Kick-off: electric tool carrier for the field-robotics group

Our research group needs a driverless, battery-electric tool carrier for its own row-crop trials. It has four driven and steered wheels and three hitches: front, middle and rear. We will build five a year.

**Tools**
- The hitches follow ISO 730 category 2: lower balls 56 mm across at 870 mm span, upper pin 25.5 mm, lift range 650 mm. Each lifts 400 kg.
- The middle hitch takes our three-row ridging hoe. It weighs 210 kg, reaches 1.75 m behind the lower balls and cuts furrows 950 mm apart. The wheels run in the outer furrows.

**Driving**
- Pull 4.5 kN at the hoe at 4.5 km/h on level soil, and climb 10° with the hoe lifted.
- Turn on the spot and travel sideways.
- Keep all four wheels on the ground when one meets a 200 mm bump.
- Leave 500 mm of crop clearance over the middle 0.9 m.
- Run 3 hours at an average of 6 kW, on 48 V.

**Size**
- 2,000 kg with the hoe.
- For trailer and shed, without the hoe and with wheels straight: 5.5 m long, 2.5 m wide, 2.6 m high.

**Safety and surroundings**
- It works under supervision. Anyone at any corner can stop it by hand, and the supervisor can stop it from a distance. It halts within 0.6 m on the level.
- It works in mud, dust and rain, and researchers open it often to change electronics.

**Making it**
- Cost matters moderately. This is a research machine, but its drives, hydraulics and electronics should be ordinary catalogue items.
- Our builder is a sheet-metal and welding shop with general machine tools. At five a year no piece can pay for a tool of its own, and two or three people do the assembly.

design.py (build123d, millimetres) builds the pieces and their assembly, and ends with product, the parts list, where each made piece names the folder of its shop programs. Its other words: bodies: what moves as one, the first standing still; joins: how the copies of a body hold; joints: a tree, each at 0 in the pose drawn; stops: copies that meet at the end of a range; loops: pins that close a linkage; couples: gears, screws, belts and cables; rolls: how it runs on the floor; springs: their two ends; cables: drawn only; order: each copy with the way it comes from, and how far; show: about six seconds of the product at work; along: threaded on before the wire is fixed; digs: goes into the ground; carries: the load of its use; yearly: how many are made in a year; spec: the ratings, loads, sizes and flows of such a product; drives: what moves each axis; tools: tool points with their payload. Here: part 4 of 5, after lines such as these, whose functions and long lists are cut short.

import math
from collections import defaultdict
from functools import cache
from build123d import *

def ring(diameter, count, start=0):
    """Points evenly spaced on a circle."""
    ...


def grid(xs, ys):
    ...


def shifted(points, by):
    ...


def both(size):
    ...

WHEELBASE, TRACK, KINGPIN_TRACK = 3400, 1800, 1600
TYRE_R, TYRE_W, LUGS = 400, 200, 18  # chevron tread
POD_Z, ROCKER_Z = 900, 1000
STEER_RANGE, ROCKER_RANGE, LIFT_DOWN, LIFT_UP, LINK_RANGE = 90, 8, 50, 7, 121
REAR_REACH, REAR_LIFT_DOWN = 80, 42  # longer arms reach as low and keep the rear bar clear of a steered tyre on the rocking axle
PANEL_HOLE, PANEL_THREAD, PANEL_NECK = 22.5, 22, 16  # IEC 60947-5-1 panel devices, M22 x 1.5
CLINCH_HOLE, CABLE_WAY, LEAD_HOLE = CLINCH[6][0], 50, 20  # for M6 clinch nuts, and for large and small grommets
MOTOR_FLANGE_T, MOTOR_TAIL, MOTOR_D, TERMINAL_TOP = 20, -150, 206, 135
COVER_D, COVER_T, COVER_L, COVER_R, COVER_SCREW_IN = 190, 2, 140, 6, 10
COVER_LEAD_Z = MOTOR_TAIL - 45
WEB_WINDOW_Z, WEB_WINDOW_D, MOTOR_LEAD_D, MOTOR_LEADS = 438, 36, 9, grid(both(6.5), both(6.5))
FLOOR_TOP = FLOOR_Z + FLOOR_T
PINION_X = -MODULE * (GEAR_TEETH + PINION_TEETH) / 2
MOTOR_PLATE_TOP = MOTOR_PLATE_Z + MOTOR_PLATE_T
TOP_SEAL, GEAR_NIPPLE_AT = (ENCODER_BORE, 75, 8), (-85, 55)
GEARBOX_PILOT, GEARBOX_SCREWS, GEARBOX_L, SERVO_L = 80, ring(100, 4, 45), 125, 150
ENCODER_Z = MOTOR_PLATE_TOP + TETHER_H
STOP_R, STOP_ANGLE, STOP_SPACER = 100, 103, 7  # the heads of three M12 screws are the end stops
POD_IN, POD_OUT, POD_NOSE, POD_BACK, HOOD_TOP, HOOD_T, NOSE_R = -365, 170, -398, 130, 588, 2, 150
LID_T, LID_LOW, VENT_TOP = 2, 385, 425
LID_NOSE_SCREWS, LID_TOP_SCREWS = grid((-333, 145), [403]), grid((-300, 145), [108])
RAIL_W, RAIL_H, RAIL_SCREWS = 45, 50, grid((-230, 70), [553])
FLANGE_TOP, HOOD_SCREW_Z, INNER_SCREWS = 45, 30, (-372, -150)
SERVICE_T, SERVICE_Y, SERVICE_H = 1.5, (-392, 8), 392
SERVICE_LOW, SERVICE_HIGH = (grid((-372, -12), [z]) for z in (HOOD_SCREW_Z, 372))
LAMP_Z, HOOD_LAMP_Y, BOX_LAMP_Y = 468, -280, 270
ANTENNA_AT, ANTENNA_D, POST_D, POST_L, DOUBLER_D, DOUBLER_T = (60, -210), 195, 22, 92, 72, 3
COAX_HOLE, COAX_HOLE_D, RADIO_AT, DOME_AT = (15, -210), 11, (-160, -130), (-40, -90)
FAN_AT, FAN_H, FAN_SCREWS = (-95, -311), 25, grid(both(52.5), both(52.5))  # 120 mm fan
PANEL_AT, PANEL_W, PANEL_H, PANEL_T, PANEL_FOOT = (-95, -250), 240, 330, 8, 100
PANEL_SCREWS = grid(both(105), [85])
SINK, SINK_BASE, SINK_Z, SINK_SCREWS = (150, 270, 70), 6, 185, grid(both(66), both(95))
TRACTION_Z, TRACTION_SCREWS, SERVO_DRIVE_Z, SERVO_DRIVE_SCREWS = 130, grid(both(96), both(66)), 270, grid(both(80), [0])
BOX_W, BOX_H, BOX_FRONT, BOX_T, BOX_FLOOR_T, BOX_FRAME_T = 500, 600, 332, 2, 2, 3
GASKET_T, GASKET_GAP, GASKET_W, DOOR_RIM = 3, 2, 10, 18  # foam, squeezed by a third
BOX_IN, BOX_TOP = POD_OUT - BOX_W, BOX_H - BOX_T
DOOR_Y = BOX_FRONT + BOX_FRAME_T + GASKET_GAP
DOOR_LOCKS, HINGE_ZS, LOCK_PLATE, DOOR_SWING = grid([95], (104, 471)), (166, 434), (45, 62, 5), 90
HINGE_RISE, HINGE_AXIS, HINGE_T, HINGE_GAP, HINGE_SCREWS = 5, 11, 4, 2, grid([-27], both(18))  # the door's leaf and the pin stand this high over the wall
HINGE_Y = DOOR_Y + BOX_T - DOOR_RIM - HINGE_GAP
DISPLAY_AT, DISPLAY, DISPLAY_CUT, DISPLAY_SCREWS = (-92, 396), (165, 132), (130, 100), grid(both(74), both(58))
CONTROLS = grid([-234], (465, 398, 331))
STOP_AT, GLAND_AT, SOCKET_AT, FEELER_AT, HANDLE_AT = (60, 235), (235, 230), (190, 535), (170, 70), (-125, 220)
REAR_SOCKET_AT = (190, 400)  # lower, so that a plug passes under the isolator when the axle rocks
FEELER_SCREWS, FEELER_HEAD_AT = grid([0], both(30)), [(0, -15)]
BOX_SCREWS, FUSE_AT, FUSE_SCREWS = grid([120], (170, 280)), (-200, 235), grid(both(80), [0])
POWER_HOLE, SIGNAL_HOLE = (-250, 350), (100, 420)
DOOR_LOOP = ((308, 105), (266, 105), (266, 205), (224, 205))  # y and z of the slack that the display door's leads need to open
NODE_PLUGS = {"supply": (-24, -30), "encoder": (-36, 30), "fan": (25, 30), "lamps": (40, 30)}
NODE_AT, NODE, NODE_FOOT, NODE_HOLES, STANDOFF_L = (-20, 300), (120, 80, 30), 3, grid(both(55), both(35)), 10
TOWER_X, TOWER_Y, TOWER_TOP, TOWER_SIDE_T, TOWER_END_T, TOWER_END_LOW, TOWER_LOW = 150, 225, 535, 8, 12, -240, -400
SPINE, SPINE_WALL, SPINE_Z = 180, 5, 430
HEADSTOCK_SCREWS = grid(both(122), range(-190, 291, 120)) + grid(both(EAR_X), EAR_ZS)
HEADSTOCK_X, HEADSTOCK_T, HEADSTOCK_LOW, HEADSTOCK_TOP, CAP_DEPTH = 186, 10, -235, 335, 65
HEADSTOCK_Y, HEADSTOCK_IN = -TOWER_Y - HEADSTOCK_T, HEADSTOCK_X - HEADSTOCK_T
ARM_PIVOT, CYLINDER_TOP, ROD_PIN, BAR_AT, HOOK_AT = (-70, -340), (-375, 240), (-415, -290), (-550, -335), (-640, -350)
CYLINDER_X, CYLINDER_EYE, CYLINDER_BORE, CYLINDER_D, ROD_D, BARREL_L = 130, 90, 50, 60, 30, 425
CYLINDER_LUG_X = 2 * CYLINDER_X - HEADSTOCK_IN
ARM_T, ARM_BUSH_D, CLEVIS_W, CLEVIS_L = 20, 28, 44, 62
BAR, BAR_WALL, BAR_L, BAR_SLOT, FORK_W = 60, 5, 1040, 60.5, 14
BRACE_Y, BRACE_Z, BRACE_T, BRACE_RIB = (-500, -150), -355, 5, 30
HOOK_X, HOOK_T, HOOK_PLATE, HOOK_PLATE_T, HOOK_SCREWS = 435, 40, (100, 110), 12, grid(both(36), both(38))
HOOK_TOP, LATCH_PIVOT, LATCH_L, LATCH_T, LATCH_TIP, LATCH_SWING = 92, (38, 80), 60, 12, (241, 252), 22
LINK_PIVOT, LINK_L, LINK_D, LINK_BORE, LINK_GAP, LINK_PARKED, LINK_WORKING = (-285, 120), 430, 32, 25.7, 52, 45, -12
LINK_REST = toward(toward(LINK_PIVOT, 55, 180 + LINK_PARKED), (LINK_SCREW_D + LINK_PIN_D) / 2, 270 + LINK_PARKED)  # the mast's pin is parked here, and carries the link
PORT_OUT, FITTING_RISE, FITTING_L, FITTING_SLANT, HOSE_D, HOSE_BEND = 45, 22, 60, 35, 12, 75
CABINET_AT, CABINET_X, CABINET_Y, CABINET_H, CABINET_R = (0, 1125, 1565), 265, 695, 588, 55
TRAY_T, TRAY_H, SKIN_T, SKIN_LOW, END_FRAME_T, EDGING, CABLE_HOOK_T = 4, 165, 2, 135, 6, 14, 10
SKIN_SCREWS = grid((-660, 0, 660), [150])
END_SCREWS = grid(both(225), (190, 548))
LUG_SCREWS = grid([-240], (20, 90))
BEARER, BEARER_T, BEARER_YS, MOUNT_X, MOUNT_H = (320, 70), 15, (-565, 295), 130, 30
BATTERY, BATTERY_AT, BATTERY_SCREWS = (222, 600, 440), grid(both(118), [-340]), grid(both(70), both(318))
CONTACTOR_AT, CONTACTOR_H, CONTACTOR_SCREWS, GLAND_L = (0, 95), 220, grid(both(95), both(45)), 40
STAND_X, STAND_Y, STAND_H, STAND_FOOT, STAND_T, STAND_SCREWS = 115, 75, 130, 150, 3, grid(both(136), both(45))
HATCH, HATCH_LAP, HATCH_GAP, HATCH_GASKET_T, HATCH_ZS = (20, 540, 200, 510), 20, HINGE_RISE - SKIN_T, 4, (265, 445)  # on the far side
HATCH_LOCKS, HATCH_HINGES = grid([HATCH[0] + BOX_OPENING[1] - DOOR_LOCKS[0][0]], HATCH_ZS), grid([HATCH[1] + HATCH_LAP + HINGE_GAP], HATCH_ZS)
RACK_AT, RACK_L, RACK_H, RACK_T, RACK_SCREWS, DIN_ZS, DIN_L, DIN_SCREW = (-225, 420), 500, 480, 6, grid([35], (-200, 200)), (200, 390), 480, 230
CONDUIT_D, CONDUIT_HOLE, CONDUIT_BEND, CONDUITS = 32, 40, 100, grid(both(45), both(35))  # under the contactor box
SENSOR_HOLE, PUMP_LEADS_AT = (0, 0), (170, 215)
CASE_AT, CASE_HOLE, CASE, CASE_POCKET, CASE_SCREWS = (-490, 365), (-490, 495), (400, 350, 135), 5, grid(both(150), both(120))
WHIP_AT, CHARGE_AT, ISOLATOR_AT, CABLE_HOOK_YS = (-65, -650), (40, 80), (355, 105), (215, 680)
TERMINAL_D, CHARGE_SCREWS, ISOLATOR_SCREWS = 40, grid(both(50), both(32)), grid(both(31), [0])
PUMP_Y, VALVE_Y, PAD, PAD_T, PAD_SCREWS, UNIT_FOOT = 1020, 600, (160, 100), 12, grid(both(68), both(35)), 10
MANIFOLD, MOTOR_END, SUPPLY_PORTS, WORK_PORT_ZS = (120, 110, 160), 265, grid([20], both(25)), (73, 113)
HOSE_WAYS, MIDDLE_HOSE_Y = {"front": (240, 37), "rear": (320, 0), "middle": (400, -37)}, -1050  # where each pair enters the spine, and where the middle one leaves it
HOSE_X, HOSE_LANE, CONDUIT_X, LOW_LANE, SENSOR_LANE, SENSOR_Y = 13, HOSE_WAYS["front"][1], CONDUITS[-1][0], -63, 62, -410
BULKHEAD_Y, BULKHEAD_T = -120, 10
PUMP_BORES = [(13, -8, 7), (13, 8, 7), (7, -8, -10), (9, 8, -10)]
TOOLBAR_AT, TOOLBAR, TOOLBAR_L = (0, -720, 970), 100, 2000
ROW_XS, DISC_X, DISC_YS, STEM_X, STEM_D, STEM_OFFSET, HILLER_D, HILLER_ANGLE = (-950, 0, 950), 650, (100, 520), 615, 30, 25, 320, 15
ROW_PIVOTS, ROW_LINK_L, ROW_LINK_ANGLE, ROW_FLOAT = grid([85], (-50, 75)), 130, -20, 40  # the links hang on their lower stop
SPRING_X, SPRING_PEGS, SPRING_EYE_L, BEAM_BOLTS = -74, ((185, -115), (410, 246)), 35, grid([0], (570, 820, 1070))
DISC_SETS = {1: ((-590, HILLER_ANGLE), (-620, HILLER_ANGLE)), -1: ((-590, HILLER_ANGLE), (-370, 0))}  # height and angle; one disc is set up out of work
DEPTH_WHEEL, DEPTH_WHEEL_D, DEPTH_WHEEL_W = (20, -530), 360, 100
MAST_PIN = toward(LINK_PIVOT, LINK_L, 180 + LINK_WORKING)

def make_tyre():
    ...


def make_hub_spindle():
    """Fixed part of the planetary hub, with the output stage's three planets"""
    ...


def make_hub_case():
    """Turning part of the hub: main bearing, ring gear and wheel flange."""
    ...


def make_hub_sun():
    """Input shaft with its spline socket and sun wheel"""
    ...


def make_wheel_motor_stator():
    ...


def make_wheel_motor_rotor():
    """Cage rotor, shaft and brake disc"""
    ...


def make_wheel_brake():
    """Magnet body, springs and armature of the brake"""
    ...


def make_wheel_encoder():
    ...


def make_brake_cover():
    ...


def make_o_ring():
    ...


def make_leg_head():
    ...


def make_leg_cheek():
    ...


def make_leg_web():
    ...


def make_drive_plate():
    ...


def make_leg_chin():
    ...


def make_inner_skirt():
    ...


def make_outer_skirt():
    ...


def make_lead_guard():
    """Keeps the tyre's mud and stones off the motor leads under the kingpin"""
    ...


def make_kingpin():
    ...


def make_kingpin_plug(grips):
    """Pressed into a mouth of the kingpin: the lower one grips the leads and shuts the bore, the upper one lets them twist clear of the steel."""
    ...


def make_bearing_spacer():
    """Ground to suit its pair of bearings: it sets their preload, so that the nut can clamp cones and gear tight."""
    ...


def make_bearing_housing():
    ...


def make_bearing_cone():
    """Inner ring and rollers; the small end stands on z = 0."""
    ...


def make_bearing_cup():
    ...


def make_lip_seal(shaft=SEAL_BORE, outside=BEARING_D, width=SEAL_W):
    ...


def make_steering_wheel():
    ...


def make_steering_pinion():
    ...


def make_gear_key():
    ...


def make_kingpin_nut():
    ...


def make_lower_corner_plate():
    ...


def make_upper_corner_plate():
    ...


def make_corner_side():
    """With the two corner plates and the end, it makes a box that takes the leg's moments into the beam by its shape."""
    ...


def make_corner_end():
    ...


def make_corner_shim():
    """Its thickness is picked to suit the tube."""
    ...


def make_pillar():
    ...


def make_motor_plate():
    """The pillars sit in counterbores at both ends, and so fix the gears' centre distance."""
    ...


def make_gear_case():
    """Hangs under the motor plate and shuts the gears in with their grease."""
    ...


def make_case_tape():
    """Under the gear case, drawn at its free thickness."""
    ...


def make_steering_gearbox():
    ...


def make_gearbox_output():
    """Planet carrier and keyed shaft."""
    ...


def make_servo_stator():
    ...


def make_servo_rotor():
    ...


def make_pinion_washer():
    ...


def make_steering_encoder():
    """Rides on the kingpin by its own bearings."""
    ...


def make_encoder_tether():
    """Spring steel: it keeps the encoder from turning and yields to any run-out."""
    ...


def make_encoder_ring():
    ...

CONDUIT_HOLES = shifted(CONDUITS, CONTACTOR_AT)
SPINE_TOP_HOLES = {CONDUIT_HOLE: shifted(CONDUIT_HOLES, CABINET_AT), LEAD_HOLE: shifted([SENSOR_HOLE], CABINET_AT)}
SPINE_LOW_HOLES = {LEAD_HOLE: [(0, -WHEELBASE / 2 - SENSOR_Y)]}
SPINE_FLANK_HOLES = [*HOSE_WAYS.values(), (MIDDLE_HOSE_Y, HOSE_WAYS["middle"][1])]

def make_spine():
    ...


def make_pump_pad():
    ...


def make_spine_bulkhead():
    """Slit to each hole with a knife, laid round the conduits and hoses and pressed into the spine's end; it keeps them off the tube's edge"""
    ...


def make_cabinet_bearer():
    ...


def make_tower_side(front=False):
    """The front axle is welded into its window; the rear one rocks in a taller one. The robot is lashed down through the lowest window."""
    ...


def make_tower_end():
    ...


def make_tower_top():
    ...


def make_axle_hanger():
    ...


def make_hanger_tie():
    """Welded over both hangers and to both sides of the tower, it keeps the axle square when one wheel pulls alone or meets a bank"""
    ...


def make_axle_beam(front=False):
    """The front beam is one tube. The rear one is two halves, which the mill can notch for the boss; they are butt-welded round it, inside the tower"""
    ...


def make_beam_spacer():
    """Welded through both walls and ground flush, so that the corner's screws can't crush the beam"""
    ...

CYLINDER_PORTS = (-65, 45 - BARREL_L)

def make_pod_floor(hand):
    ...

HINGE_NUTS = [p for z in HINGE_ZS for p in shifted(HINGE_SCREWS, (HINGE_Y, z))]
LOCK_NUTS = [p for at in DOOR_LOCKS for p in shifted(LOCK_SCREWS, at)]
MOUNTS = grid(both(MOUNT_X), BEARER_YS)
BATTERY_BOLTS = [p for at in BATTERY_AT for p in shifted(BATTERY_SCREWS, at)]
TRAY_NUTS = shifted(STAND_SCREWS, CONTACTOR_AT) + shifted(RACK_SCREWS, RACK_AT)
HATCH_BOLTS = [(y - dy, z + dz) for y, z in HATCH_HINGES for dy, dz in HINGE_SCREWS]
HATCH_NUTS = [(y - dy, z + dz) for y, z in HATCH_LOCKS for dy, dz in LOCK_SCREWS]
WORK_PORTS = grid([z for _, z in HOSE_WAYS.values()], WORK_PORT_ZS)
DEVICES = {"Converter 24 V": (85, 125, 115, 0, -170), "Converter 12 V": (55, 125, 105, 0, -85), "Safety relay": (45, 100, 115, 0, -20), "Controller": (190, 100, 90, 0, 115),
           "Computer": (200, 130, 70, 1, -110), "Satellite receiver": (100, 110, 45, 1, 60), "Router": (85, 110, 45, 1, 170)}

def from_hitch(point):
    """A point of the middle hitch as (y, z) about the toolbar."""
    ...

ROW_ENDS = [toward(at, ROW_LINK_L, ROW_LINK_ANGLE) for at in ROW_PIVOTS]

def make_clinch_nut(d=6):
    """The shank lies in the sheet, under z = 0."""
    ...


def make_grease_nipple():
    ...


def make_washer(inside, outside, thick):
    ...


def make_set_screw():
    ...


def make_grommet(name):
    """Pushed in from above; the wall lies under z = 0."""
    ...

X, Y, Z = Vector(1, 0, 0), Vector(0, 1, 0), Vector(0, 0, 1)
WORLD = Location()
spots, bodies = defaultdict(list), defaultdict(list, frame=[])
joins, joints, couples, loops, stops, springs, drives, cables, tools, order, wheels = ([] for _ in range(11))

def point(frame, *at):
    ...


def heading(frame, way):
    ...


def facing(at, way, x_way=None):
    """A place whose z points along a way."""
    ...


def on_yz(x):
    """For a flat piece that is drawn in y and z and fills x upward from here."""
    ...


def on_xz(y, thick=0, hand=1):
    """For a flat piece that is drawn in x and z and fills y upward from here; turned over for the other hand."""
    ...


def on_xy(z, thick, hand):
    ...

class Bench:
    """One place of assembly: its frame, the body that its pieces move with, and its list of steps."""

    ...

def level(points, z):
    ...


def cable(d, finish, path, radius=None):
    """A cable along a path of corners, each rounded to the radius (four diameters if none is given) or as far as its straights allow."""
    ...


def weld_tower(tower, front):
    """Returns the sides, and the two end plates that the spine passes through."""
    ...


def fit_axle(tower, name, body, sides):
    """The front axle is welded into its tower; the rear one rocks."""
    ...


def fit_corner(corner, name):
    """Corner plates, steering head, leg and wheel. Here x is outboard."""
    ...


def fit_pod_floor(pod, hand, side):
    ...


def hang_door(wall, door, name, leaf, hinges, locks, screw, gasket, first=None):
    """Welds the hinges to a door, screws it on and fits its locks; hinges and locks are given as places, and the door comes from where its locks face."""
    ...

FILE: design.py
def fit_pod(pod, name, hand, side, front):
    """Electrics, control box and hood. Here the nose is at -y, and outboard is hand * x."""
    out = X * hand
    flat = lambda points, z: [(hand * x, y, z) for x, y in points]
    upright = lambda points, y: [(hand * x, y, z) for x, z in points]
    beside = lambda points, x: [(hand * x, y, z) for y, z in points]
    wall = lambda x, thick: on_yz(x if hand > 0 else -x - thick)

    pod.put("Filter fan", Pos(*flat([FAN_AT], FLOOR_TOP)[0]))
    pod.put("Fan guard", Pos(*flat([FAN_AT], FLOOR_TOP + FAN_H)[0]))
    pod.screws("Cap screw M4x30", flat(shifted(FAN_SCREWS, FAN_AT), FLOOR_TOP + FAN_H + 1), Z)
    rack = pod.aside(frame=Pos(*flat([PANEL_AT], FLOOR_TOP)[0]))
    rack.put("Controller plate")
    for piece, at, pattern, foot, screw in (("Traction controller", facing((0, PANEL_T, TRACTION_Z), Y), TRACTION_SCREWS, 10, "Cap screw M6x20"),
                                            ("Steering drive", facing((0, PANEL_T, SERVO_DRIVE_Z), Y), SERVO_DRIVE_SCREWS, 4, "Button screw M6x12"),
                                            ("Heat sink", facing((0, 0, SINK_Z), -Y), SINK_SCREWS, SINK_BASE, "Button screw M6x12")):
        mount = rack.on(frame=at)  # each lies on heat paste
        mount.put(piece)
        mount.screws(screw, level(pattern, foot), Z)
    pod.take(f"{name} drives", rack, Z, 340)
    pod.screws("Button screw M6x16", flat(shifted(PANEL_SCREWS, PANEL_AT), FLOOR_TOP + PANEL_T), Z)

    box, middle = pod.aside(), Vector(hand * (BOX_IN + 200), BOX_FRONT - 80, BOX_H / 2)
    shell = box.sheet(f"Box shell {side}", [(beside(HINGE_NUTS, BOX_IN + BOX_T), out)])
    floor = box.put("Box floor", on_xy(FLOOR_TOP, BOX_FLOOR_T, hand), -Z, weld=shell)
    frame = box.put("Box frame", on_xz(BOX_FRONT, BOX_FRAME_T, hand), Y, weld=[shell, floor])
    roof, display = box.put("Box roof", on_xy(BOX_TOP, BOX_T, hand), weld=[shell, frame]), hand > 0 and not front
    if display:
        box.put("Roof handle", Pos(*flat([HANDLE_AT], BOX_H)[0]), weld=roof)
    for at in upright(shifted(NODE_HOLES, NODE_AT), POD_BACK):
        joins.append([box.copy("Standoff", facing(at, Y)), shell, "press"])
    box.step([join[0] for join in joins[-len(NODE_HOLES):]], -Y, 20)
    node = box.on(frame=facing(upright([NODE_AT], POD_BACK + STANDOFF_L)[0], Y, -X))
    node.put("Node module", travel=20)
    node.screws("Cap screw M3x8", level(NODE_HOLES, NODE_FOOT), Z)
    for piece, at in (("Front power seal" if front else "Rear power seal", POWER_HOLE), ("Signal seal", SIGNAL_HOLE)):
        box.put(piece, facing(upright([at], POD_BACK)[0], -Y), -Y, 15, snap=shell)
    box.device("Stop button", flat([STOP_AT], BOX_H)[0], Z, BOX_T, via=middle)
    box.device("Marker lamp", beside([(BOX_LAMP_Y, LAMP_Z)], POD_OUT)[0], out, BOX_T, Y * hand, via=middle)
    box.flanged(("Feeler switch", "Feeler head"), facing(beside([FEELER_AT], POD_OUT)[0], out, Y * hand), BOX_T, FEELER_SCREWS, "Button screw M4x10", (Z * -20, Y * 100, Z * -180, X * 220 * hand))
    for piece, at in zip(("Tool socket", "Blanking plug"), beside([SOCKET_AT, REAR_SOCKET_AT][::1 if front else -1], BOX_IN)):
        box.device(piece, at, -out, BOX_T, via=middle)
    box.device("Conduit gland", beside([GLAND_AT], BOX_IN)[0], -out, BOX_T, nut="Gland nut", via=middle)
    pod.take(f"{name} control box", box, Y, 220)
    pod.screws("Button screw M6x12", flat(BOX_SCREWS, FLOOR_TOP + BOX_FLOOR_T), Z, (Z * 100, out * -150, Y * 220))
    fuses = pod.on(frame=Pos(*flat([FUSE_AT], FLOOR_TOP + BOX_FLOOR_T)[0]))
    fuses.put("Fuse block", travel=40, then=[Y * 200])
    fuses.screws("Button screw M6x16", level(FUSE_SCREWS, 5), Z, (Z * 60, Y * 200))

    hood = pod.aside()
    vent = hood.sheet(f"Vent face {side}", [(upright(LID_NOSE_SCREWS, POD_NOSE + HOOD_T), Y)])
    sides = [hood.sheet("Hood outer side", [(beside(SERVICE_HIGH, POD_OUT - HOOD_T), -out)], wall(POD_OUT - HOOD_T, HOOD_T), out, weld=vent),
             hood.put(f"Hood inner side {side}", way=-out, weld=vent)]
    rail = hood.sheet(f"Hood rail {side}", [(flat(LID_TOP_SCREWS, HOOD_TOP - HOOD_T), -Z), (upright(RAIL_SCREWS, POD_BACK - HOOD_T), -Y)], way=Y, weld=sides)
    hood.put("Hood back strip", on_xz(POD_BACK - HOOD_T, HOOD_T, hand), Y, weld=[sides[1], rail])
    hood.device("Marker lamp", beside([(HOOD_LAMP_Y, LAMP_Z)], POD_OUT)[0], out, HOOD_T, Y * hand)
    pod.take(f"{name} hood", hood, Z, 620)
    pod.screws("Button screw M6x10", beside(grid(INNER_SCREWS, [HOOD_SCREW_Z]), POD_IN), -out)
    pod.screws("Button screw M6x8", upright(RAIL_SCREWS, POD_BACK + BOX_T), Y)
    pod.put("Service plate", wall(POD_OUT, SERVICE_T), out)
    pod.washed("Button screw M6x16", beside(SERVICE_LOW, POD_OUT + SERVICE_T), out)
    pod.screws("Button screw M6x8", beside(SERVICE_HIGH, POD_OUT + SERVICE_T), out)

    lid, top = pod.aside(), HOOD_TOP + LID_T
    skin = lid.put(f"{'Front' if front else 'Rear'} lid {side}")
    if front:
        mast = lid.on(frame=Pos(*flat([ANTENNA_AT], top)[0]) * Rot(0, 0, 0 if hand > 0 else 180))
        lid.many("Lid grommet", flat([COAX_HOLE], top), Z, 15)
        mast.put("Lid doubler", Pos(0, 0, -LID_T - DOUBLER_T), -Z, 20, glue=skin)
        mast.put("Antenna post")
        mast.screws("Button screw M8x20", [(0, 0, -LID_T - DOUBLER_T)], -Z)
        mast.step([mast.copy("Satellite antenna", Pos(0, 0, POST_L)), mast.copy("Antenna radome", Pos(0, 0, POST_L + 48))], Z, 40)
        lid.device("Network antenna" if hand > 0 else "Wifi antenna", flat([RADIO_AT if hand > 0 else DOME_AT], top)[0], Z, LID_T)
    pod.take(f"{name} lid", lid, Z, 220)
    pod.washed("Button screw M6x10", upright(LID_NOSE_SCREWS, POD_NOSE - LID_T), -Y)
    pod.screws("Button screw M6x8", flat(LID_TOP_SCREWS, top), Z)

    gasket = pod.put("Door gasket", on_xz(DOOR_Y - GASKET_GAP, GASKET_T, hand), Y, glue=frame)
    door, face = pod.aside(f"{name} door"), DOOR_Y + BOX_T
    leaf = door.sheet("Display door" if display else f"Door {side}", [(upright(LOCK_NUTS, DOOR_Y), -Y)], kind="Small clinch nut")
    if display:
        screen = door.on(frame=facing(upright([DISPLAY_AT], face)[0], Y, -X))
        screen.step([screen.copy("Display"), screen.copy("Display glass")], Z, 60)
        screen.screws("Button screw M4x8", level(DISPLAY_SCREWS, -BOX_T), -Z)
        for piece, at in zip(("Black button", "Start button", "Key switch"), upright(CONTROLS, face)):
            door.device(piece, at, Y, BOX_T)
    hang_door(pod, door, door.body, leaf, [facing(at, -out, Y) for at in beside(grid([HINGE_Y], HINGE_ZS), BOX_IN)], [facing(at, Y, out) for at in upright(DOOR_LOCKS, face)],
              "Button screw M6x12", gasket, {"middle lift": -10} if front else None)


UP_CYLINDER = (Vector(0, *CYLINDER_TOP) - Vector(0, *ROD_PIN)).normalized()


def cylinder_port(side, k):
    """The place of a cylinder's upper or lower port; x runs along the hose that goes on to the other cylinder."""
    barrel = facing((side * CYLINDER_X, *CYLINDER_TOP), UP_CYLINDER)
    return barrel * facing((0, -PORT_OUT, CYLINDER_PORTS[k]), -Y, (-Z, (X * -side).rotate(Axis.Y, -side * FITTING_SLANT))[k])


def fit_hitch(hitch, name, parked):
    """Headstock, lift arms, cylinders and a parked top link; the hooks point to -y. Returns the latches."""
    arms, link, lift = f"{name} arms", f"{name} top link", f"{name} lift"
    arm_piece, reach, down = ("Rear lift arm", REAR_REACH, REAR_LIFT_DOWN) if name == "rear" else ("Lift arm", 0, LIFT_DOWN)
    pair = lambda x, thick: (on_yz(-x - thick), on_yz(x))
    stock = hitch.aside()
    back = stock.put("Headstock back", on_xz(HEADSTOCK_Y, HEADSTOCK_T))
    for at in pair(LINK_GAP / 2, HEADSTOCK_T):  # welded on mandrels through their holes
        stock.put("Link lug", at, -Y, weld=back)
    lugs = [stock.put("Cylinder lug", at, -Y, weld=back) for at in pair(CYLINDER_LUG_X - HEADSTOCK_T, HEADSTOCK_T)]
    cheeks = [stock.put("Headstock cheek", at, -Y, weld=back) for at in pair(HEADSTOCK_IN, HEADSTOCK_T)]
    stock.put("Headstock cap", Pos(0, HEADSTOCK_Y, HEADSTOCK_TOP - HEADSTOCK_T), weld=[back, *lugs, *cheeks])
    hitch.take(f"{name} headstock", stock, -Y, 60)
    hitch.many("Washer", [(x, HEADSTOCK_Y, z) for x, z in HEADSTOCK_SCREWS], -Y, 10)
    hitch.screws("Bolt M12x25", [(x, HEADSTOCK_Y - 2.5, z) for x, z in HEADSTOCK_SCREWS], -Y)

    lower, bar_y, bar_z, hook_at, latches = hitch.aside(arms), BAR_AT[0] - reach, BAR_AT[1], (HOOK_AT[0] - reach, HOOK_AT[1]), []
    bar = lower.put("Crossbar", Pos(0, bar_y, bar_z))
    plates = [lower.put(arm_piece, at, Y, weld=bar) for at in pair(CYLINDER_X - ARM_T / 2, ARM_T)]  # welded on mandrels through their bores
    lower.put("Arm brace", Pos(0, 0, BRACE_Z), -Z, weld=plates)
    for side, arm in zip((-1, 1), plates):
        for y, z in (ARM_PIVOT, ROD_PIN):
            lower.put("Arm bush", facing((side * (CYLINDER_X + ARM_T / 2), y, z), X * side), X * side, 30, press=arm)
        lower.put("Bar plug", facing((side * BAR_L / 2, bar_y, bar_z), X * side), X * side, 30, press=bar)
        x, catch = side * HOOK_X, lower.aside()
        plate = catch.put("Hook plate", Pos(x, 0, bar_z) * on_xz(bar_y - BAR / 2 - HOOK_PLATE_T, HOOK_PLATE_T))
        latch, seat = f"{name} latch {len(latches) + 1}", catch.on(frame=Pos(x, *hook_at))
        hook = [seat.copy("Hook"), seat.copy("Hook latch", body=latch)]
        catch.step(hook, -Y, 60)
        seat.hinge(latch, arms, latch, (0, *LATCH_PIVOT), X, range=(0, LATCH_SWING), holds_by=hook)
        stops.extend({"joint": latch, "at": end, "between": hook} for end in (0, LATCH_SWING))
        latches.append(hook[1])
        joins.append([hook[0], plate, "weld"])
        lower.take(f"{name} hook {side + 2}", catch, -Y, 60)
        lower.put("Clamp plate", Pos(x, 0, bar_z) * on_xz(bar_y + BAR / 2, HOOK_PLATE_T), Y)
        lower.screws("Bolt M12x85", [(x + dx, bar_y + BAR / 2 + HOOK_PLATE_T, bar_z + dz) for dx, dz in HOOK_SCREWS], Y)
    hitch.take(arms, lower, -Z, 140)
    hitch.pin("Arm pin", (-TOWER_X, *ARM_PIVOT), -X)
    hitch.hinge(lift, hitch.body, arms, (0, *ARM_PIVOT), -X, range=(-down, LIFT_UP))

    if parked:
        clear = (Y * -450,)
        rest = hitch.link_pin(LINK_REST, clear)
        top = hitch.put("Top link", Pos(0, *LINK_PIVOT) * Rot(LINK_PARKED, 0, 0), -Y, 120, link, clear)
        hitch.link_pin(LINK_PIVOT, clear)
        hitch.hinge(link, hitch.body, link, (0, *LINK_PIVOT), -X, range=(0, LINK_RANGE), holds_by="hand")
        stops.append({"joint": link, "at": 0, "between": [top, rest]})

    up = UP_CYLINDER
    for k, side in enumerate((-1, 1), 1):
        x, barrel, ram, bench = side * CYLINDER_X, f"{name} barrel {k}", f"{name} rod {k}", hitch.aside()
        cylinder = [bench.copy("Cylinder barrel", facing((x, *CYLINDER_TOP), up), barrel), bench.copy("Cylinder rod", facing((x, *ROD_PIN), up), ram)]
        bench.step([*cylinder, bench.copy("Cylinder clevis", facing((x, *ROD_PIN), up, X * side), ram)], up, 0)
        for port in range(len(CYLINDER_PORTS)):
            bench.on(barrel, cylinder_port(side, port)).put("Hose tee" if side < 0 else "Hose elbow", travel=20)
        hitch.take(f"{name} cylinder {k}", bench, Vector(0, -1, 0.6).normalized(), 110, [X * side * 200])
        out = () if parked else (Y * -120, X * side * 300)
        hitch.pin("Cylinder pin", (side * HEADSTOCK_X, *CYLINDER_TOP), X * side, then=out, nut_then=out)
        hitch.pin("Rod pin", (x + side * CLEVIS_W / 2, *ROD_PIN), X * side, ram, nut_then=(Z * 60, Y * -400, X * side * 300), x_way=up.cross(X))
        hitch.hinge(f"{name} cylinder swing {k}", hitch.body, barrel, (x, *CYLINDER_TOP), X)
        joints.append({"name": f"{name} cylinder {k}", "type": "slide", "on": barrel, "moves": ram, "at": point(hitch.frame, x, *ROD_PIN), "axis": heading(hitch.frame, -up)})
        loops.append({"between": [ram, arms], "at": point(hitch.frame, x, *ROD_PIN), "axis": heading(hitch.frame, X)})
    # two cylinders 50/30 pull at 100 bar rated and 160 bar peak, at 90 %, on a lever of 272 to 349 mm; the speed is that of lifting at 13 l/min
    drives.append({"joint": lift, "by": cylinder, "rated": 6000, "peak": 9800, "speed": 14, "brake": True})
    tools.append({"on": bar, "at": point(hitch.frame, 0, *hook_at), "payload_kg": 400})
    return latches

def on_flank(y, out=PAD_T):
    """A place on the far flank of the spine; x runs to the rear and y up."""
    return facing((SPINE / 2 + out, y, ROCKER_Z + SPINE_Z), X)


def fit_oil_supply(shop):
    """Power unit and valve block hang in the open air, apart from batteries and electrics."""
    for piece, y, side in (("Valve block", VALVE_Y, 1), ("Power unit", PUMP_Y, -1)):
        unit = shop.on(frame=on_flank(y))
        unit.put(piece, travel=200)
        unit.screws("Cap screw M8x20", level(PAD_SCREWS, UNIT_FOOT), Z)
        for x, z in SUPPLY_PORTS:
            unit.put("Hose elbow", facing((side * x, z, MANIFOLD[2]), Z, X * side), travel=20)
    shop.on(frame=on_flank(VALVE_Y)).many("Hose end", [(-MANIFOLD[0] / 2, *at) for at in WORK_PORTS], -X, 20)


def fit_cabinet(shop):
    cabinet = shop.aside(frame=Pos(*CABINET_AT))
    sides = [([(way.X * (TRAY_T - CABINET_X), y, z) for y, z in SKIN_SCREWS], way) for way in (X, -X)]
    tray = cabinet.sheet("Cabinet tray", [(level(TRAY_NUTS, 0), -Z), *sides])
    ends, rim = [cabinet.on(frame=Rot(0, 0, turned)) for turned in (0, 180)], on_xz(-CABINET_Y - END_FRAME_T, END_FRAME_T)
    frames = [end.put("Cabinet frame", rim, -Y, weld=tray) for end in ends]
    for y in CABLE_HOOK_YS:
        cabinet.put("Cable hook", Pos(-CABINET_X, 0, 0) * on_xz(y, CABLE_HOOK_T, -1), -X, weld=tray)
    for end, frame in zip(ends, frames):
        end.put("Foam tape", rim, -Y, 20, glue=frame)
    cabinet.many("Tray conduit grommet", level(CONDUIT_HOLES, TRAY_T), Z, 15)
    cabinet.many("Tray lead grommet", [(*SENSOR_HOLE, TRAY_T)], Z, 15)
    cabinet.put("Tray pump grommet", Pos(*PUMP_LEADS_AT, TRAY_T), travel=15, snap=tray)
    cabinet.step([cabinet.copy("Rubber mount", Pos(x, y, -MOUNT_H)) for x, y in MOUNTS], -Z, 40)
    cabinet.screws("Button screw M10x16", level(MOUNTS, TRAY_T), Z)
    for pieces, at, pattern in ((("Charge socket", "Socket cap"), CHARGE_AT, CHARGE_SCREWS), (("Isolator",), ISOLATOR_AT, ISOLATOR_SCREWS)):
        cabinet.flanged(pieces, facing((-CABINET_X, *at), -X, -Y), TRAY_T, pattern, "Button screw M6x16")
    for at in BATTERY_AT:
        cabinet.put("Battery", Pos(*at, TRAY_T), travel=600)
    cabinet.screws("Cap screw M8x25", level(BATTERY_BOLTS, TRAY_T + 8), Z)
    cabinet.many("Lock nut M8", level(BATTERY_BOLTS, 0), -Z, 20)
    stand = cabinet.on(frame=Pos(*CONTACTOR_AT, TRAY_T))
    stand.sheet("Contactor stand", [(level(CONTACTOR_SCREWS, STAND_H - STAND_T), -Z)], travel=600)
    stand.screws("Button screw M6x12", level(STAND_SCREWS, STAND_T), Z)
    stand.put("Contactor box", Pos(0, 0, STAND_H), travel=500)
    stand.screws("Button screw M6x16", level(CONTACTOR_SCREWS, STAND_H + 6), Z)
    rack = cabinet.on(frame=Pos(*RACK_AT, TRAY_T))
    rack.put("Rail plate", travel=600)
    rack.screws("Button screw M6x16", level(RACK_SCREWS, RACK_T), Z)
    cabinet.many("Rack grommet", [(RACK_AT[0], *ISOLATOR_AT)], X, 20)
    for k, z in enumerate(DIN_ZS):
        row = rack.on(frame=facing((0, 0, z), X))
        rail = row.put("Din rail", travel=20, then=[Y * 450])
        row.many("Button screw M4x8", level(grid(both(DIN_SCREW), [0]), 1), Z, 25, [Y * 450])
        for piece, (*_, which, x) in sorted(DEVICES.items(), key=lambda item: item[1][-1]):
            if which == k:
                row.put(piece, Pos(x, 0, 0), travel=20, then=[Y * 480], snap=rail)

    skin, wall = cabinet.aside(), CABINET_X + SKIN_T
    cover = skin.put("Cabinet cover")
    skin.put("Cover grommet", facing((CABINET_X, *CASE_HOLE), -X), -X, 15, snap=cover)
    case = skin.on(frame=facing((wall, *CASE_AT), X))
    case.put("Radio case")
    case.screws("Button screw M6x12", level(CASE_SCREWS, -SKIN_T), -Z)
    skin.device("Whip aerial", (*WHIP_AT, CABINET_H + SKIN_T), Z, SKIN_T)
    gasket = skin.put("Cabinet gasket", on_yz(wall), X, glue=cover)
    door = skin.aside("cabinet door")
    leaf = door.sheet("Cabinet door", [([(wall + HATCH_GAP, *at) for at in HATCH_NUTS], -X)], on_yz(wall + HATCH_GAP), kind="Small clinch nut")
    hang_door(skin, door, door.body, leaf, [facing((wall, *at), X, -Y) for at in HATCH_HINGES], [facing((wall + HINGE_RISE, *at), X, -Y) for at in HATCH_LOCKS], "Button screw M6x16", gasket)
    skin.many("Lock nut M6", [(CABINET_X, *at) for at in HATCH_BOLTS], -X, 15)
    cabinet.take("cabinet cover", skin, Z, 480)
    for way in (X, -X):
        cabinet.screws("Button screw M6x10", [(way.X * wall, y, z) for y, z in SKIN_SCREWS], way)
    for end, frame in zip(ends, frames):
        y = -CABINET_Y - END_FRAME_T - SKIN_T
        end.put("Cabinet end", on_xz(y, SKIN_T), -Y, glue=frame)  # bedded on sealant
        end.washed("Button screw M6x10", [(x, y, z) for x, z in END_SCREWS], -Y)
        end.put("Lashing lug", on_xz(y - END_FRAME_T, END_FRAME_T), -Y)
        end.screws("Cap screw M6x16", [(x, y - END_FRAME_T, z) for x, z in LUG_SCREWS], -Y)
    shop.take("cabinet", cabinet, Z, 80)
    shop.on(frame=Pos(*CABINET_AT)).many("Lock nut M10", level(MOUNTS, -MOUNT_H - BEARER_T), -Z, 25)


def fit_implement(shop, hitch, latches):
    hoe = Bench(Pos(*TOOLBAR_AT), "implement")
    hitch.hinge("implement pitch", "middle arms", "implement", (0, *HOOK_AT), X)
    parts = [hoe.copy("Toolbar"), hoe.copy("Implement mast")]
    for x in both(HOOK_X):
        parts += [hoe.copy("Implement clevis", Pos(x, 0, 0)), *[hoe.copy(piece, Pos(x, *from_hitch(HOOK_AT))) for piece in ("Implement pin", "Hook ball")]]
    for k, x in enumerate(ROW_XS, 1):
        head, name, wheel = hoe.on(frame=Pos(x, 0, 0)), f"row {k}", f"depth wheel {k}"
        row, links = head.on(name), (f"{name} lower link", f"{name} upper link")
        parts += [clamp := head.copy("Row head"), head.copy("Hoe bolt", facing((45, -TOOLBAR / 2 - 8, -95), -Y))]
        parts += (bars := [head.copy("Row link", Pos(0, *at) * Rot(ROW_LINK_ANGLE, 0, 0), body) for at, body in zip(ROW_PIVOTS, links)])
        head.hinge(f"{name} float", hoe.body, links[0], (0, *ROW_PIVOTS[0]), X, range=(0, ROW_FLOAT), holds_by="load")
        head.hinge(links[1], hoe.body, links[1], (0, *ROW_PIVOTS[1]), X)
        head.hinge(f"{name} frame", links[0], name, (0, *ROW_ENDS[0]), X)
        loops.append({"between": [links[1], name], "at": point(head.frame, 0, *ROW_ENDS[1]), "axis": tuple(X)})
        stops.extend({"joint": f"{name} float", "at": end, "between": [bars[0], clamp]} for end in (0, ROW_FLOAT))
        low, high = (Vector(SPRING_X, *at) for at in SPRING_PEGS)
        up = (high - low).normalized()
        foot, top = low + up * SPRING_EYE_L, high - up * SPRING_EYE_L
        parts += [spring := head.copy("Row spring", facing(foot, up)), head.copy("Spring eye", facing(low, up)), row.copy("Spring eye", facing(high, -up))]
        springs.append({"copy": spring, "from": [hoe.body, point(head.frame, *foot)], "to": [name, point(head.frame, *top)]})
        parts += [row.copy("Row frame"), row.copy("Ridger", Pos(0, 1110, -165)), *[row.copy("Hoe bolt", Pos(*at, -75)) for at in BEAM_BOLTS]]
        parts += [row.copy(piece, facing((0, *DEPTH_WHEEL), X), wheel) for piece in ("Depth rim", "Depth tyre")]
        row.hinge(wheel, name, wheel, (0, *DEPTH_WHEEL), X)
        parts += [row.copy("Hoe tine", Pos(*at)) for at in ((0, 290, -165), (-110, 665, -160), (110, 665, -160))]
    for side in (1, -1):
        parts.append(hoe.copy("Disc arm", Pos(side * DISC_X, 0, 0)))
        for y, (z, angle) in zip(DISC_YS, DISC_SETS[side]):
            at = Pos(side * STEM_X, y, z) * Rot(0, 0, side * angle) * facing((side * STEM_OFFSET, 0, 0), X * -side, Y * -side)
            disc, name = hoe.on(frame=at), f"hiller disc {len(spots['Hiller disc']) + 1}"
            parts += [disc.copy("Disc stem"), disc.copy("Hiller disc", body=name)]
            disc.hinge(name, hoe.body, name, (0, 0, 0), Z)
    shop.step(parts, Z, 80, [Y * 200], aside={latch: heading(hitch.frame, Vector(0, 22, 60)) for latch in latches})  # the balls push the latches back
    link, out = "middle top link", (Z * -200, X * 90, Y * -260, X * 300)
    hitch.put("Top link", Pos(0, *LINK_PIVOT) * Rot(LINK_WORKING, 0, 0), Z, 92, link, (Y * -200, X * 350))
    hitch.link_pin(LINK_PIVOT, out)
    hitch.on("implement").link_pin(MAST_PIN)
    hitch.hinge(link, hitch.body, link, (0, *LINK_PIVOT), -X)
    loops.append({"between": ["implement", link], "at": point(hitch.frame, 0, *MAST_PIN), "axis": heading(hitch.frame, X)})


def lay_out():
    shop = Bench(WORLD, "frame", order)
    spine = shop.put("Spine", Pos(0, 0, ROCKER_Z + SPINE_Z))
    for y in BEARER_YS:
        shop.put("Cabinet bearer", Pos(0, CABINET_AT[1] + y, CABINET_AT[2] - MOUNT_H - BEARER_T), weld=spine)
    for y in (VALVE_Y, PUMP_Y):
        shop.put("Pump pad", on_flank(y, 0), X, weld=spine)
    towers = {}
    for name, turned in (("front", 0), ("rear", 180)):
        tower = shop.on(frame=Rot(0, 0, turned) * Pos(0, -WHEELBASE / 2, ROCKER_Z))
        weldment = tower.aside()
        sides, ends = weld_tower(weldment, name == "front")
        tower.take(f"{name} tower", weldment, -Y, 2 * TOWER_Y + 20)
        joins.extend([end, spine, "weld"] for end in ends)
        towers[name] = tower, sides
    for way, pattern in ((Z, SPINE_TOP_HOLES), (-Z, SPINE_LOW_HOLES)):
        for d, points in pattern.items():
            shop.many(f"Spine {'lead' if d == LEAD_HOLE else 'conduit'} grommet", level(points, ROCKER_Z + SPINE_Z + way.Z * SPINE / 2), way, 15)
    shop.on(frame=on_flank(0, 0)).many("Spine hose grommet", level(SPINE_FLANK_HOLES, 0), Z, 15)
    pods = []
    for name, (tower, sides) in towers.items():
        body = "frame" if name == "front" else "rear axle"
        tower.put("Spine bulkhead", Pos(0, 0, SPINE_Z) * on_xz(BULKHEAD_Y, BULKHEAD_T), -Y, 130, press=spine)
        fit_axle(tower, name, body, sides)
        for hand, side in ((1, "A"), (-1, "B")):
            pod = tower.on(body, Pos(hand * KINGPIN_TRACK / 2, 0, POD_Z - ROCKER_Z))
            label = f"{name} {'left' if pod.frame.position.X > 0 else 'right'}"
            corner = fit_corner(pod.on(frame=Rot(0, 0, 0 if hand > 0 else 180)), label)
            next(corner)
            fit_pod_floor(pod, hand, side)
            next(corner)
            pods.append((tower, pod, label, hand, side, name == "front"))
    hitches = {"front": towers["front"][0], "middle": towers["front"][0].on(frame=Rot(0, 0, 180)), "rear": towers["rear"][0]}
    latches = {name: fit_hitch(hitch, name, name != "middle") for name, hitch in hitches.items()}
    for tower, pod, label, hand, side, front in pods:
        fit_pod(pod, label, hand, side, front)
    fit_cabinet(shop)
    fit_oil_supply(shop)
    fit_implement(shop, hitches["middle"], latches["middle"])
    return shop, pods, hitches


SHOP, PODS, HITCHES = lay_out()


# ================================================================ cables and hoses
BLACK, LIVE, GREY = "black rubber", "red plastic", "grey plastic"


def wire_pod(tower, pod, name, hand, front):
    def run(*points, body=None):
        return pod.path(*[(hand * x, y, z) for x, y, z in points], body=body)

    (fx, fy), fuse_top = FUSE_AT, FLOOR_TOP + BOX_FLOOR_T + 60
    (px, pz), (sx, sz), (nx, nz) = POWER_HOLE, SIGNAL_HOLE, NODE_AT
    cx, back = PANEL_AT[0], PANEL_AT[1] + PANEL_T
    stud_y, stud_z, plug_y, plug_z, drive_y, drive_z = back + 69, FLOOR_TOP + TRACTION_Z + 54, back + 70, FLOOR_TOP + TRACTION_Z - 45, back + 25, FLOOR_TOP + SERVO_DRIVE_Z
    stud = lambda k, z=stud_z: (cx + 32 * k, stud_y, z)

    # hybrid cable from the contactor box, along the spine, out of its end and into the control box
    side = 1 if pod.frame.position.X > 0 else -1
    x, y, lane = side * CONDUIT_X, CABINET_AT[1] + CONDUIT_HOLES[not front][1], SPINE_Z + LOW_LANE
    outside = [(hand * CONDUIT_X, -TOWER_Y - 115, lane), (hand * 290, -TOWER_Y - 115, lane), (hand * 300, -60, 150)]
    cable(CONDUIT_D, BLACK, SHOP.path((x, y, CABINET_AT[2] + TRAY_T + STAND_H - GLAND_L), (x, y, ROCKER_Z + lane)) + tower.path(*outside)
          + run((BOX_IN - 170, *GLAND_AT), (fx, *GLAND_AT), (fx, fy, fuse_top)), CONDUIT_BEND)

    # 48 V to the traction controller and the steering drive, and on to the steering motor
    for k, dx, finish, over in ((-2, 9, LIVE, [(px + 9, -110, pz), stud(-2, pz - 40)]), (-1, -9, BLACK, [(px - 9, stud_y - 5, pz), stud(-1, pz)])):
        cable(10, finish, run((px + dx, fy + 20, fuse_top), (px + dx, fy + 20, pz), *over, stud(k)))
    cable(8, BLACK, run((px, fy - 20, fuse_top), (px, fy - 20, pz - 13), (px, -110, pz - 13), (px, drive_y, drive_z - 25), (cx - 70, drive_y, drive_z - 25)))
    plug = MOTOR_PLATE_TOP + GEARBOX_L + 115
    cable(10, "orange plastic", run((cx - 70, drive_y, drive_z + 25), (-290, drive_y, drive_z + 25), (-290, drive_y, plug), (-290, 0, plug), (PINION_X - 58, 0, plug)))

    # three phases and the brake and encoder lead: they twist in the kingpin, and are gripped at its foot and in the leg's web
    leg = lambda z: z + TYRE_R - POD_Z
    window, terminal, cover_x, beside_cover = leg(WEB_WINDOW_Z), leg(TERMINAL_TOP), COVER_LEAD_Z, -hand * (COVER_D / 2 + 55)
    brake_lead = next(at for at in MOTOR_LEADS if at[0] > 0 and at[1] * hand < 0)
    for k, (x, y) in enumerate([*[at for at in MOTOR_LEADS if at != brake_lead], brake_lead]):
        high, drop = 430 + 16 * (x > 0) + 32 * (y > 0), x - 119
        down = run((x, y, window - x), (drop, y, window - x), (drop, y, -150), body=f"{name} leg")
        if k < 3:
            lane = 3 * y + 14 * hand * (x > 0)
            cable(MOTOR_LEAD_D, (LIVE, BLACK, BLACK)[k], run(stud(k), stud(k, high), (x, y, high)) + down
                  + run((-250 + 14 * k, 2 * lane, -175), (-250 + 14 * k, 2 * lane, terminal + 60), (-90, 1.2 * lane, terminal + 60), (-90, 1.2 * lane, terminal), body=f"{name} leg"), 28)
        else:
            cable(MOTOR_LEAD_D, GREY, run((cx + 22, plug_y, plug_z + 9), (20, plug_y, plug_z + 9), (20, plug_y, high), (x, y, high)) + down
                  + run((cover_x, beside_cover, -260), (cover_x, beside_cover, leg(0)), (cover_x, -hand * 75, leg(0)), body=f"{name} leg"), 28)

    # node module: supply, bus and brake lines, then the encoder, the fan and the lamps
    face, loop = POD_BACK + STANDOFF_L + NODE[2], POD_BACK + 75

    def from_node(terminal, *points, d=5):
        x, z = nx + hand * -NODE_PLUGS[terminal][0], nz + NODE_PLUGS[terminal][1]
        cable(d, GREY, run((x, face, z), (x, loop, z), *points))

    def into_hood(terminal, dx, dz, *points):
        from_node(terminal, (sx + dx, loop, sz + dz), (sx + dx, points[0][1], sz + dz), *points)

    from_node("supply", (fx + 55, loop, 180), (fx + 55, loop, fuse_top), d=8)
    into_hood("encoder", -13, 0, (sx - 13, 0, ENCODER_Z + 13), (50, 0, ENCODER_Z + 13))
    into_hood("fan", 13, 0, (sx + 13, FAN_AT[1], FLOOR_TOP + 12), (FAN_AT[0] + 60, FAN_AT[1], FLOOR_TOP + 12))
    into_hood("lamps", 0, -13, (sx, HOOD_LAMP_Y, LAMP_Z), (POD_OUT - PANEL_NECK, HOOD_LAMP_Y, LAMP_Z))
    from_node("lamps", (sx - 20, BOX_LAMP_Y, LAMP_Z), (POD_OUT - PANEL_NECK, BOX_LAMP_Y, LAMP_Z))

    # from the fuse block's signal terminals to the drives, the stop button and the feeler
    for dy, rise, *points in ((0, 230, (sx, loop, sz + 13), (sx, plug_y, sz + 13), (sx, plug_y, plug_z - 10), (cx + 22, plug_y, plug_z - 10)),
                              (15, 230, (*STOP_AT, BOX_H - 90), (*STOP_AT, BOX_H - PANEL_NECK)),
                              (30, 120, (sx - 20, *FEELER_AT), (POD_OUT - PANEL_NECK, *FEELER_AT))):
        cable(5, GREY, run((fx + 55, fy + dy, fuse_top), (fx + 55, fy + dy, rise), *points))
    cable(5, GREY, run((cx + 70, drive_y, drive_z), (55, drive_y, drive_z), (55, plug_y, plug_z - 2), (cx + 22, plug_y, plug_z - 2)))
    socket = SOCKET_AT if front else REAR_SOCKET_AT
    cable(7, BLACK, run((fx - 20, fy - 30, fuse_top), (fx - 20, fy - 45, 160), (fx - 20, *socket), (BOX_IN + PANEL_NECK, *socket)))
    if front:
        leads = [((*COAX_HOLE, HOOD_TOP + LID_T + POST_L - 8), -6, [(*COAX_HOLE, 500), (COAX_HOLE[0], 85, 500)]),
                 ((*(RADIO_AT if hand > 0 else DOME_AT), HOOD_TOP + LID_T - PANEL_NECK), 6, [(*(RADIO_AT if hand > 0 else DOME_AT), 480), (px, -90, 480)])]
        for start, dx, way in leads:
            cable(5, BLACK, run(start, *way, (px + dx, 85, pz + 14), (px + dx, fy + 38, pz + 14), (px + dx, fy + 38, fuse_top)))
    elif hand > 0:
        door = DOOR_Y + BOX_T  # the door's leads are gathered near its hinges, and hang from there in a loop
        for k, (x, z, depth) in enumerate(((*DISPLAY_AT, 40), *[(*at, PANEL_NECK) for at in CONTROLS])):
            on_door = run((x, door - depth, z), (x, door - depth - 24 + 2 * k, z), (-205 - 7 * k, door - 40, 290), body=f"{name} door")
            lane = fx + 45 - 7 * k
            cable(5, GREY, on_door + run(*[(lane, *at) for at in DOOR_LOOP], (lane, DOOR_LOOP[-1][0], fuse_top)))


def strip(name, row, shift=0):
    """A terminal of a rail device, in the cabinet."""
    _, height, depth, rail, y = DEVICES[name]
    return (RACK_AT[0] + depth + 8, RACK_AT[1] + y + shift, TRAY_T + DIN_ZS[rail] + row * (height / 2 - 13))


def pipe_hitch(hitch, name):
    """Two hoses from the valve block to the tees of one cylinder, two from there to the other cylinder, and the position sensor's lead."""
    (way_y, way_z), z, middle = HOSE_WAYS[name], ROCKER_Z + SPINE_Z, name == "middle"
    lane = way_z if middle else HOSE_LANE

    def hose_end(side, port, *reaches):
        return hitch.on(f"{name} barrel {1 + (side > 0)}", cylinder_port(side, port)).path(*[(x, 0, FITTING_RISE) for x in reaches])

    for port, lane_x in enumerate(both(-HOSE_X if middle else HOSE_X)):
        x = point(hitch.frame, lane_x, 0, 0)[0]
        near = (x > 0) == (name == "rear")  # the hose from the nearer port turns in first
        column, y = SPINE / 2 + PAD_T + WORK_PORT_ZS[not near], way_y + (HOSE_X if near else -HOSE_X)
        path = SHOP.path((column, VALVE_Y - MANIFOLD[0] / 2 - FITTING_L + 10, z + way_z), (column, y, z + way_z), (SPINE / 2, y, z + way_z), (x, y, z + way_z))
        if middle:
            y = MIDDLE_HOSE_Y + x
            path += SHOP.path((x, y, z + lane), ((175, 290)[port], y, z + lane)) + hitch.path(*[[(-CYLINDER_X, -430, SPINE_Z + lane)], []][port])
        else:
            path += SHOP.path((x, way_y + (300 if name == "rear" else -300), z + lane), (x, way_y + (500 if name == "rear" else -500), z + lane))
            path += hitch.path(*[[(lane_x, -300, SPINE_Z + lane), (-CYLINDER_X, -425, SPINE_Z + lane)], [(lane_x, -500, SPINE_Z + lane), (-270, -530, SPINE_Z - 50)]][port])
        cable(HOSE_D, BLACK, path + hose_end(-1, port, *[-FITTING_L - 150] * port, -FITTING_L), HOSE_BEND + 125 * port * (not middle))
        reach = FITTING_L + (245, 50)[port]
        cable(HOSE_D, BLACK, hose_end(-1, port, FITTING_L, reach) + hose_end(1, port, reach, FITTING_L), 125)

    k, lane = list(HITCHES).index(name), SPINE_Z + (LOW_LANE if middle else SENSOR_LANE)
    (dx, dy), (x, y, z) = ring(7, 3, -90)[k], strip("Controller", -1, -60 + 8 * k)
    dx, dy, low = SENSOR_HOLE[0] + dx, SENSOR_HOLE[1] + dy, 50 + 7 * k
    inside = [(x, y, z), (-85, y, z), (-85, y - 90, low), (0, 200, low), (dx, dy, low), (dx, dy, ROCKER_Z + lane - CABINET_AT[2])]
    inside.append((0, dy + (150 if name == "rear" else -150), inside[-1][2]))
    ends = [Vector(out - CYLINDER_X, *CYLINDER_TOP) - UP_CYLINDER * 160 for out in (70, CYLINDER_D / 2)]
    exit_y = SENSOR_Y if middle else -330
    cable(5, BLACK, SHOP.on(frame=Pos(*CABINET_AT)).path(*inside) + hitch.path((0, exit_y, lane), (0, SENSOR_Y - 30 * (not middle), 300), (-60, -440, 230))
          + hitch.path(*map(tuple, ends), body=f"{name} barrel 1"))


def pipe_oil_supply():
    """Pressure and tank hoses between the power unit and the valve block."""
    pump, valves, out = SHOP.on(frame=on_flank(PUMP_Y)), SHOP.on(frame=on_flank(VALVE_Y)), MANIFOLD[2] + FITTING_RISE
    for x, y in SUPPLY_PORTS:
        ends = x + FITTING_L, x + FITTING_L + 40
        cable(HOSE_D, BLACK, pump.path(*[(-end, y, out) for end in ends], ((VALVE_Y - PUMP_Y) / 2, y, out + 18)) + valves.path(*[(end, y, out) for end in ends[::-1]]), 150)


def wire_cabinet():
    run = SHOP.on(frame=Pos(*CABINET_AT)).path
    top, terminal, (cx, cy) = TRAY_T + STAND_H + CONTACTOR_H, TRAY_T + BATTERY[2] + 18, CONTACTOR_AT
    for k, (x, y) in enumerate(p for at in BATTERY_AT for p in shifted(grid(both(50), [250]), at)):
        cable(16, (LIVE, BLACK)[k % 2], run((x, y, terminal), (x, y, terminal + 70), (36 * k - 54, cy - 45, terminal + 70), (36 * k - 54, cy - 45, top)))
    wall = PANEL_NECK - CABINET_X
    for k, side in enumerate((-1, 1)):
        x, y, z, high = -42 + 22 * k, ISOLATOR_AT[0] + 10.2 * side, ISOLATOR_AT[1], top + 85 + 24 * k
        cable(20, LIVE, run((wall, y, z), (x, y, z), (x, y, high), (x, cy + 45, high), (x, cy + 45, top)))
        x, y = BATTERY_AT[k][0], BATTERY_AT[k][1] + 270
        cable(5, GREY, run((x, y, terminal - 18), (x, y, terminal + 20), (72 * side, cy - 25, terminal + 20), (72 * side, cy - 25, top)))
    cable(14, BLACK, run((wall, *CHARGE_AT), (-190, *CHARGE_AT), (-190, cy - 30, top - 120), (cx - 82, cy - 30, top - 120)))

    # through the tray: the pump motor's two leads and that of its start contactor, and the valves' lead
    flank = SHOP.on(frame=Pos(0, 0, ROCKER_Z + SPINE_Z)).path
    for k, (d, *at) in enumerate(PUMP_BORES):
        (x, y), = shifted([at], PUMP_LEADS_AT)
        below = CABINET_AT[1] + y
        if k < 2:
            inside = run((cx + 82, cy + 40 - 25 * k, top - 100), (x, cy + 40 - 25 * k, top - 100), (x, y, top - 180))
        else:
            start = strip("Controller", -1, 14 + 12 * k)
            inside = run(start, (20 * k, *start[1:]), (20 * k, y, 30 * k), (x, y, 30 * k))
        under = [(x, below, -10), (x, PUMP_Y + MOTOR_END, -10)] if k < 2 else [(x, below, 35), (x, PUMP_Y + MOTOR_END, 35)]
        if k == 3:
            under = [(x, below, 100), (x, VALVE_Y + 35, 100), (x, VALVE_Y + 35, MANIFOLD[1] / 2)]
        cable(d, (LIVE, BLACK, GREY, GREY)[k], inside + flank(*under), 3.2 * d)

    def link(a, b, d=5, shifts=(8, -8)):
        cable(d, GREY, run(strip(*a, shifts[0]), (-65, *strip(*a, shifts[0])[1:]), (-65, *strip(*b, shifts[1])[1:]), strip(*b, shifts[1])))

    for k, (name, row) in enumerate((("Converter 24 V", 1), ("Converter 12 V", 1), ("Safety relay", 1), ("Controller", 1), ("Satellite receiver", 1), ("Router", 1))):
        start = strip(name, row, -12)
        x, high = 2 + 9 * k, max(start[2], top + 60)
        cable(6, BLACK, run(start, (x, *start[1:]), *([(x, start[1], high)] if high > start[2] + 40 else []), (x, cy + 10, high), (x, cy + 10, top)))
    for a, b in ((("Converter 24 V", -1), ("Safety relay", -1)), (("Safety relay", -1), ("Controller", -1)), (("Controller", 1), ("Computer", -1)),
                 (("Converter 12 V", 1), ("Satellite receiver", -1)), (("Satellite receiver", -1), ("Router", -1)), (("Computer", 1), ("Router", 1))):
        link(a, b)
    start, (y, z), pocket = strip("Safety relay", 1, 8), CASE_HOLE, CABINET_X + SKIN_T + CASE_POCKET
    cable(6, GREY, run(start, (-75, *start[1:]), (-75, start[1], 565), (0, -200, 565), (0, y + 3.5, z), (pocket, y + 3.5, z)))
    cable(4, BLACK, run((*WHIP_AT, CABINET_H + SKIN_T - PANEL_NECK), (*WHIP_AT, z), (100, y - 4.5, z), (pocket, y - 4.5, z)))


for tower, pod, label, hand, _, front in PODS:
    wire_pod(tower, pod, label, hand, front)
for label, hitch in HITCHES.items():
    pipe_hitch(hitch, label)
pipe_oil_supply()
wire_cabinet()


if __name__ == "__main__":
    assembly = Compound(children=[
        *[at * make_spine() for at in spots["Spine"]],  # Spine
        *[at * make_cabinet_bearer() for at in spots["Cabinet bearer"]],  # Cabinet bearer
        *[at * make_pump_pad() for at in spots["Pump pad"]],  # Pump pad
        *[at * make_tower_side(True) for at in spots["Front tower side"]],  # Front tower side
        *[at * make_tower_end() for at in spots["Tower end"]],  # Tower end
        *[at * make_tower_top() for at in spots["Tower top"]],  # Tower top
        *[at * make_tower_side() for at in spots["Tower side"]],  # Tower side
        *[at * make_axle_hanger() for at in spots["Axle hanger"]],  # Axle hanger
        *[at * make_hanger_tie() for at in spots["Hanger tie"]],  # Hanger tie
        *[at * make_grommet("Spine conduit grommet") for at in spots["Spine conduit grommet"]],  # Spine conduit grommet
        *[at * make_grommet("Spine lead grommet") for at in spots["Spine lead grommet"]],  # Spine lead grommet
        *[at * make_grommet("Spine hose grommet") for at in spots["Spine hose grommet"]],  # Spine hose grommet
        *[at * make_spine_bulkhead() for at in spots["Spine bulkhead"]],  # Spine bulkhead
        *[at * make_axle_beam(True) for at in spots["Front axle beam"]],  # Front axle beam
        *[at * make_beam_spacer() for at in spots["Beam spacer"]],  # Beam spacer
        *[at * make_lower_corner_plate() for at in spots["Lower corner plate"]],  # Lower corner plate
        *[at * make_corner_side() for at in spots["Corner side"]],  # Corner side
        *[at * make_corner_end() for at in spots["Corner end"]],  # Corner end
        *[at * make_upper_corner_plate() for at in spots["Upper corner plate"]],  # Upper corner plate
        *[at * make_corner_shim() for at in spots["Corner shim"]],  # Corner shim
        *[at * make_pod_floor(1) for at in spots["Pod floor A"]],  # Pod floor A
        *[at * make_clinch_nut() for at in spots["Clinch nut"]],  # Clinch nut
        *[at * make_bearing_housing() for at in spots["Bearing housing"]],  # Bearing housing
        *[at * make_bearing_cup() for at in spots["Bearing cup"]],  # Bearing cup
        *[at * make_bearing_cone() for at in spots["Bearing cone"]],  # Bearing cone
        *[at * make_lip_seal() for at in spots["Lip seal"]],  # Lip seal
        *[at * make_case_tape() for at in spots["Case tape"]],  # Case tape
        *[at * make_drive_plate() for at in spots["Drive plate"]],  # Drive plate
        *[at * make_leg_web() for at in spots["Leg web"]],  # Leg web
        *[at * make_leg_head() for at in spots["Leg head"]],  # Leg head
        *[at * make_leg_cheek() for at in spots["Leg cheek"]],  # Leg cheek
        *[at * make_leg_chin() for at in spots["Leg chin"]],  # Leg chin
        *[at * make_inner_skirt() for at in spots["Inner skirt"]],  # Inner skirt
        *[at * make_outer_skirt() for at in spots["Outer skirt"]],  # Outer skirt
        *[at * make_grommet("Leg grommet") for at in spots["Leg grommet"]],  # Leg grommet
        *[at * make_kingpin() for at in spots["Kingpin"]],  # Kingpin
        *[at * make_kingpin_plug(True) for at in spots["Kingpin plug"]],  # Kingpin plug
        *[at * make_lead_guard() for at in spots["Lead guard"]],  # Lead guard
        *[at * make_hub_spindle() for at in spots["Hub spindle"]],  # Hub spindle
        *[at * make_hub_case() for at in spots["Hub case"]],  # Hub case
        *[at * make_hub_sun() for at in spots["Hub sun"]],  # Hub sun
        *[at * make_wheel_motor_stator() for at in spots["Wheel motor stator"]],  # Wheel motor stator
        *[at * make_wheel_motor_rotor() for at in spots["Wheel motor rotor"]],  # Wheel motor rotor
        *[at * make_wheel_brake() for at in spots["Wheel brake"]],  # Wheel brake
        *[at * make_wheel_encoder() for at in spots["Wheel encoder"]],  # Wheel encoder
        *[at * make_o_ring() for at in spots["O-ring"]],  # O-ring
        *[at * make_brake_cover() for at in spots["Brake cover"]],  # Brake cover
        *[at * make_grommet("Brake grommet") for at in spots["Brake grommet"]],  # Brake grommet
        *[at * make_bearing_spacer() for at in spots["Bearing spacer"]],  # Bearing spacer
        *[at * make_gear_key() for at in spots["Gear key"]],  # Gear key
        *[at * make_steering_wheel() for at in spots["Steering wheel"]],  # Steering wheel
        *[at * make_washer(13, 20, STOP_SPACER) for at in spots["Stop spacer"]],  # Stop spacer
        *[at * make_kingpin_nut() for at in spots["Kingpin nut"]],  # Kingpin nut
        *[at * make_motor_plate() for at in spots["Motor plate"]],  # Motor plate
        *[at * make_gear_case() for at in spots["Gear case"]],  # Gear case
        *[at * make_lip_seal(*TOP_SEAL) for at in spots["Top seal"]],  # Top seal
        *[at * make_grease_nipple() for at in spots["Grease nipple"]],  # Grease nipple
        *[at * make_steering_gearbox() for at in spots["Steering gearbox"]],  # Steering gearbox
        *[at * make_gearbox_output() for at in spots["Gearbox output"]],  # Gearbox output
        *[at * make_servo_stator() for at in spots["Servo stator"]],  # Servo stator
        *[at * make_servo_rotor() for at in spots["Servo rotor"]],  # Servo rotor
        *[at * make_steering_pinion() for at in spots["Steering pinion"]],  # Steering pinion
        *[at * make_pinion_washer() for at in spots["Pinion washer"]],  # Pinion washer
        *[at * make_pillar() for at in spots["Pillar"]],  # Pillar
        *[at * make_steering_encoder() for at in spots["Steering encoder"]],  # Steering encoder
        *[at * make_encoder_tether() for at in spots["Encoder tether"]],  # Encoder tether
        *[at * make_encoder_ring() for at in spots["Encoder ring"]],  # Encoder ring
        *[at * make_set_screw() for at in spots["Set screw"]],  # Set screw
        *[at * make_kingpin_plug(False) for at in spots["Kingpin bush"]],  # Kingpin bush
        *[at * make_tyre() for at in spots["Tyre"]],  # Tyre
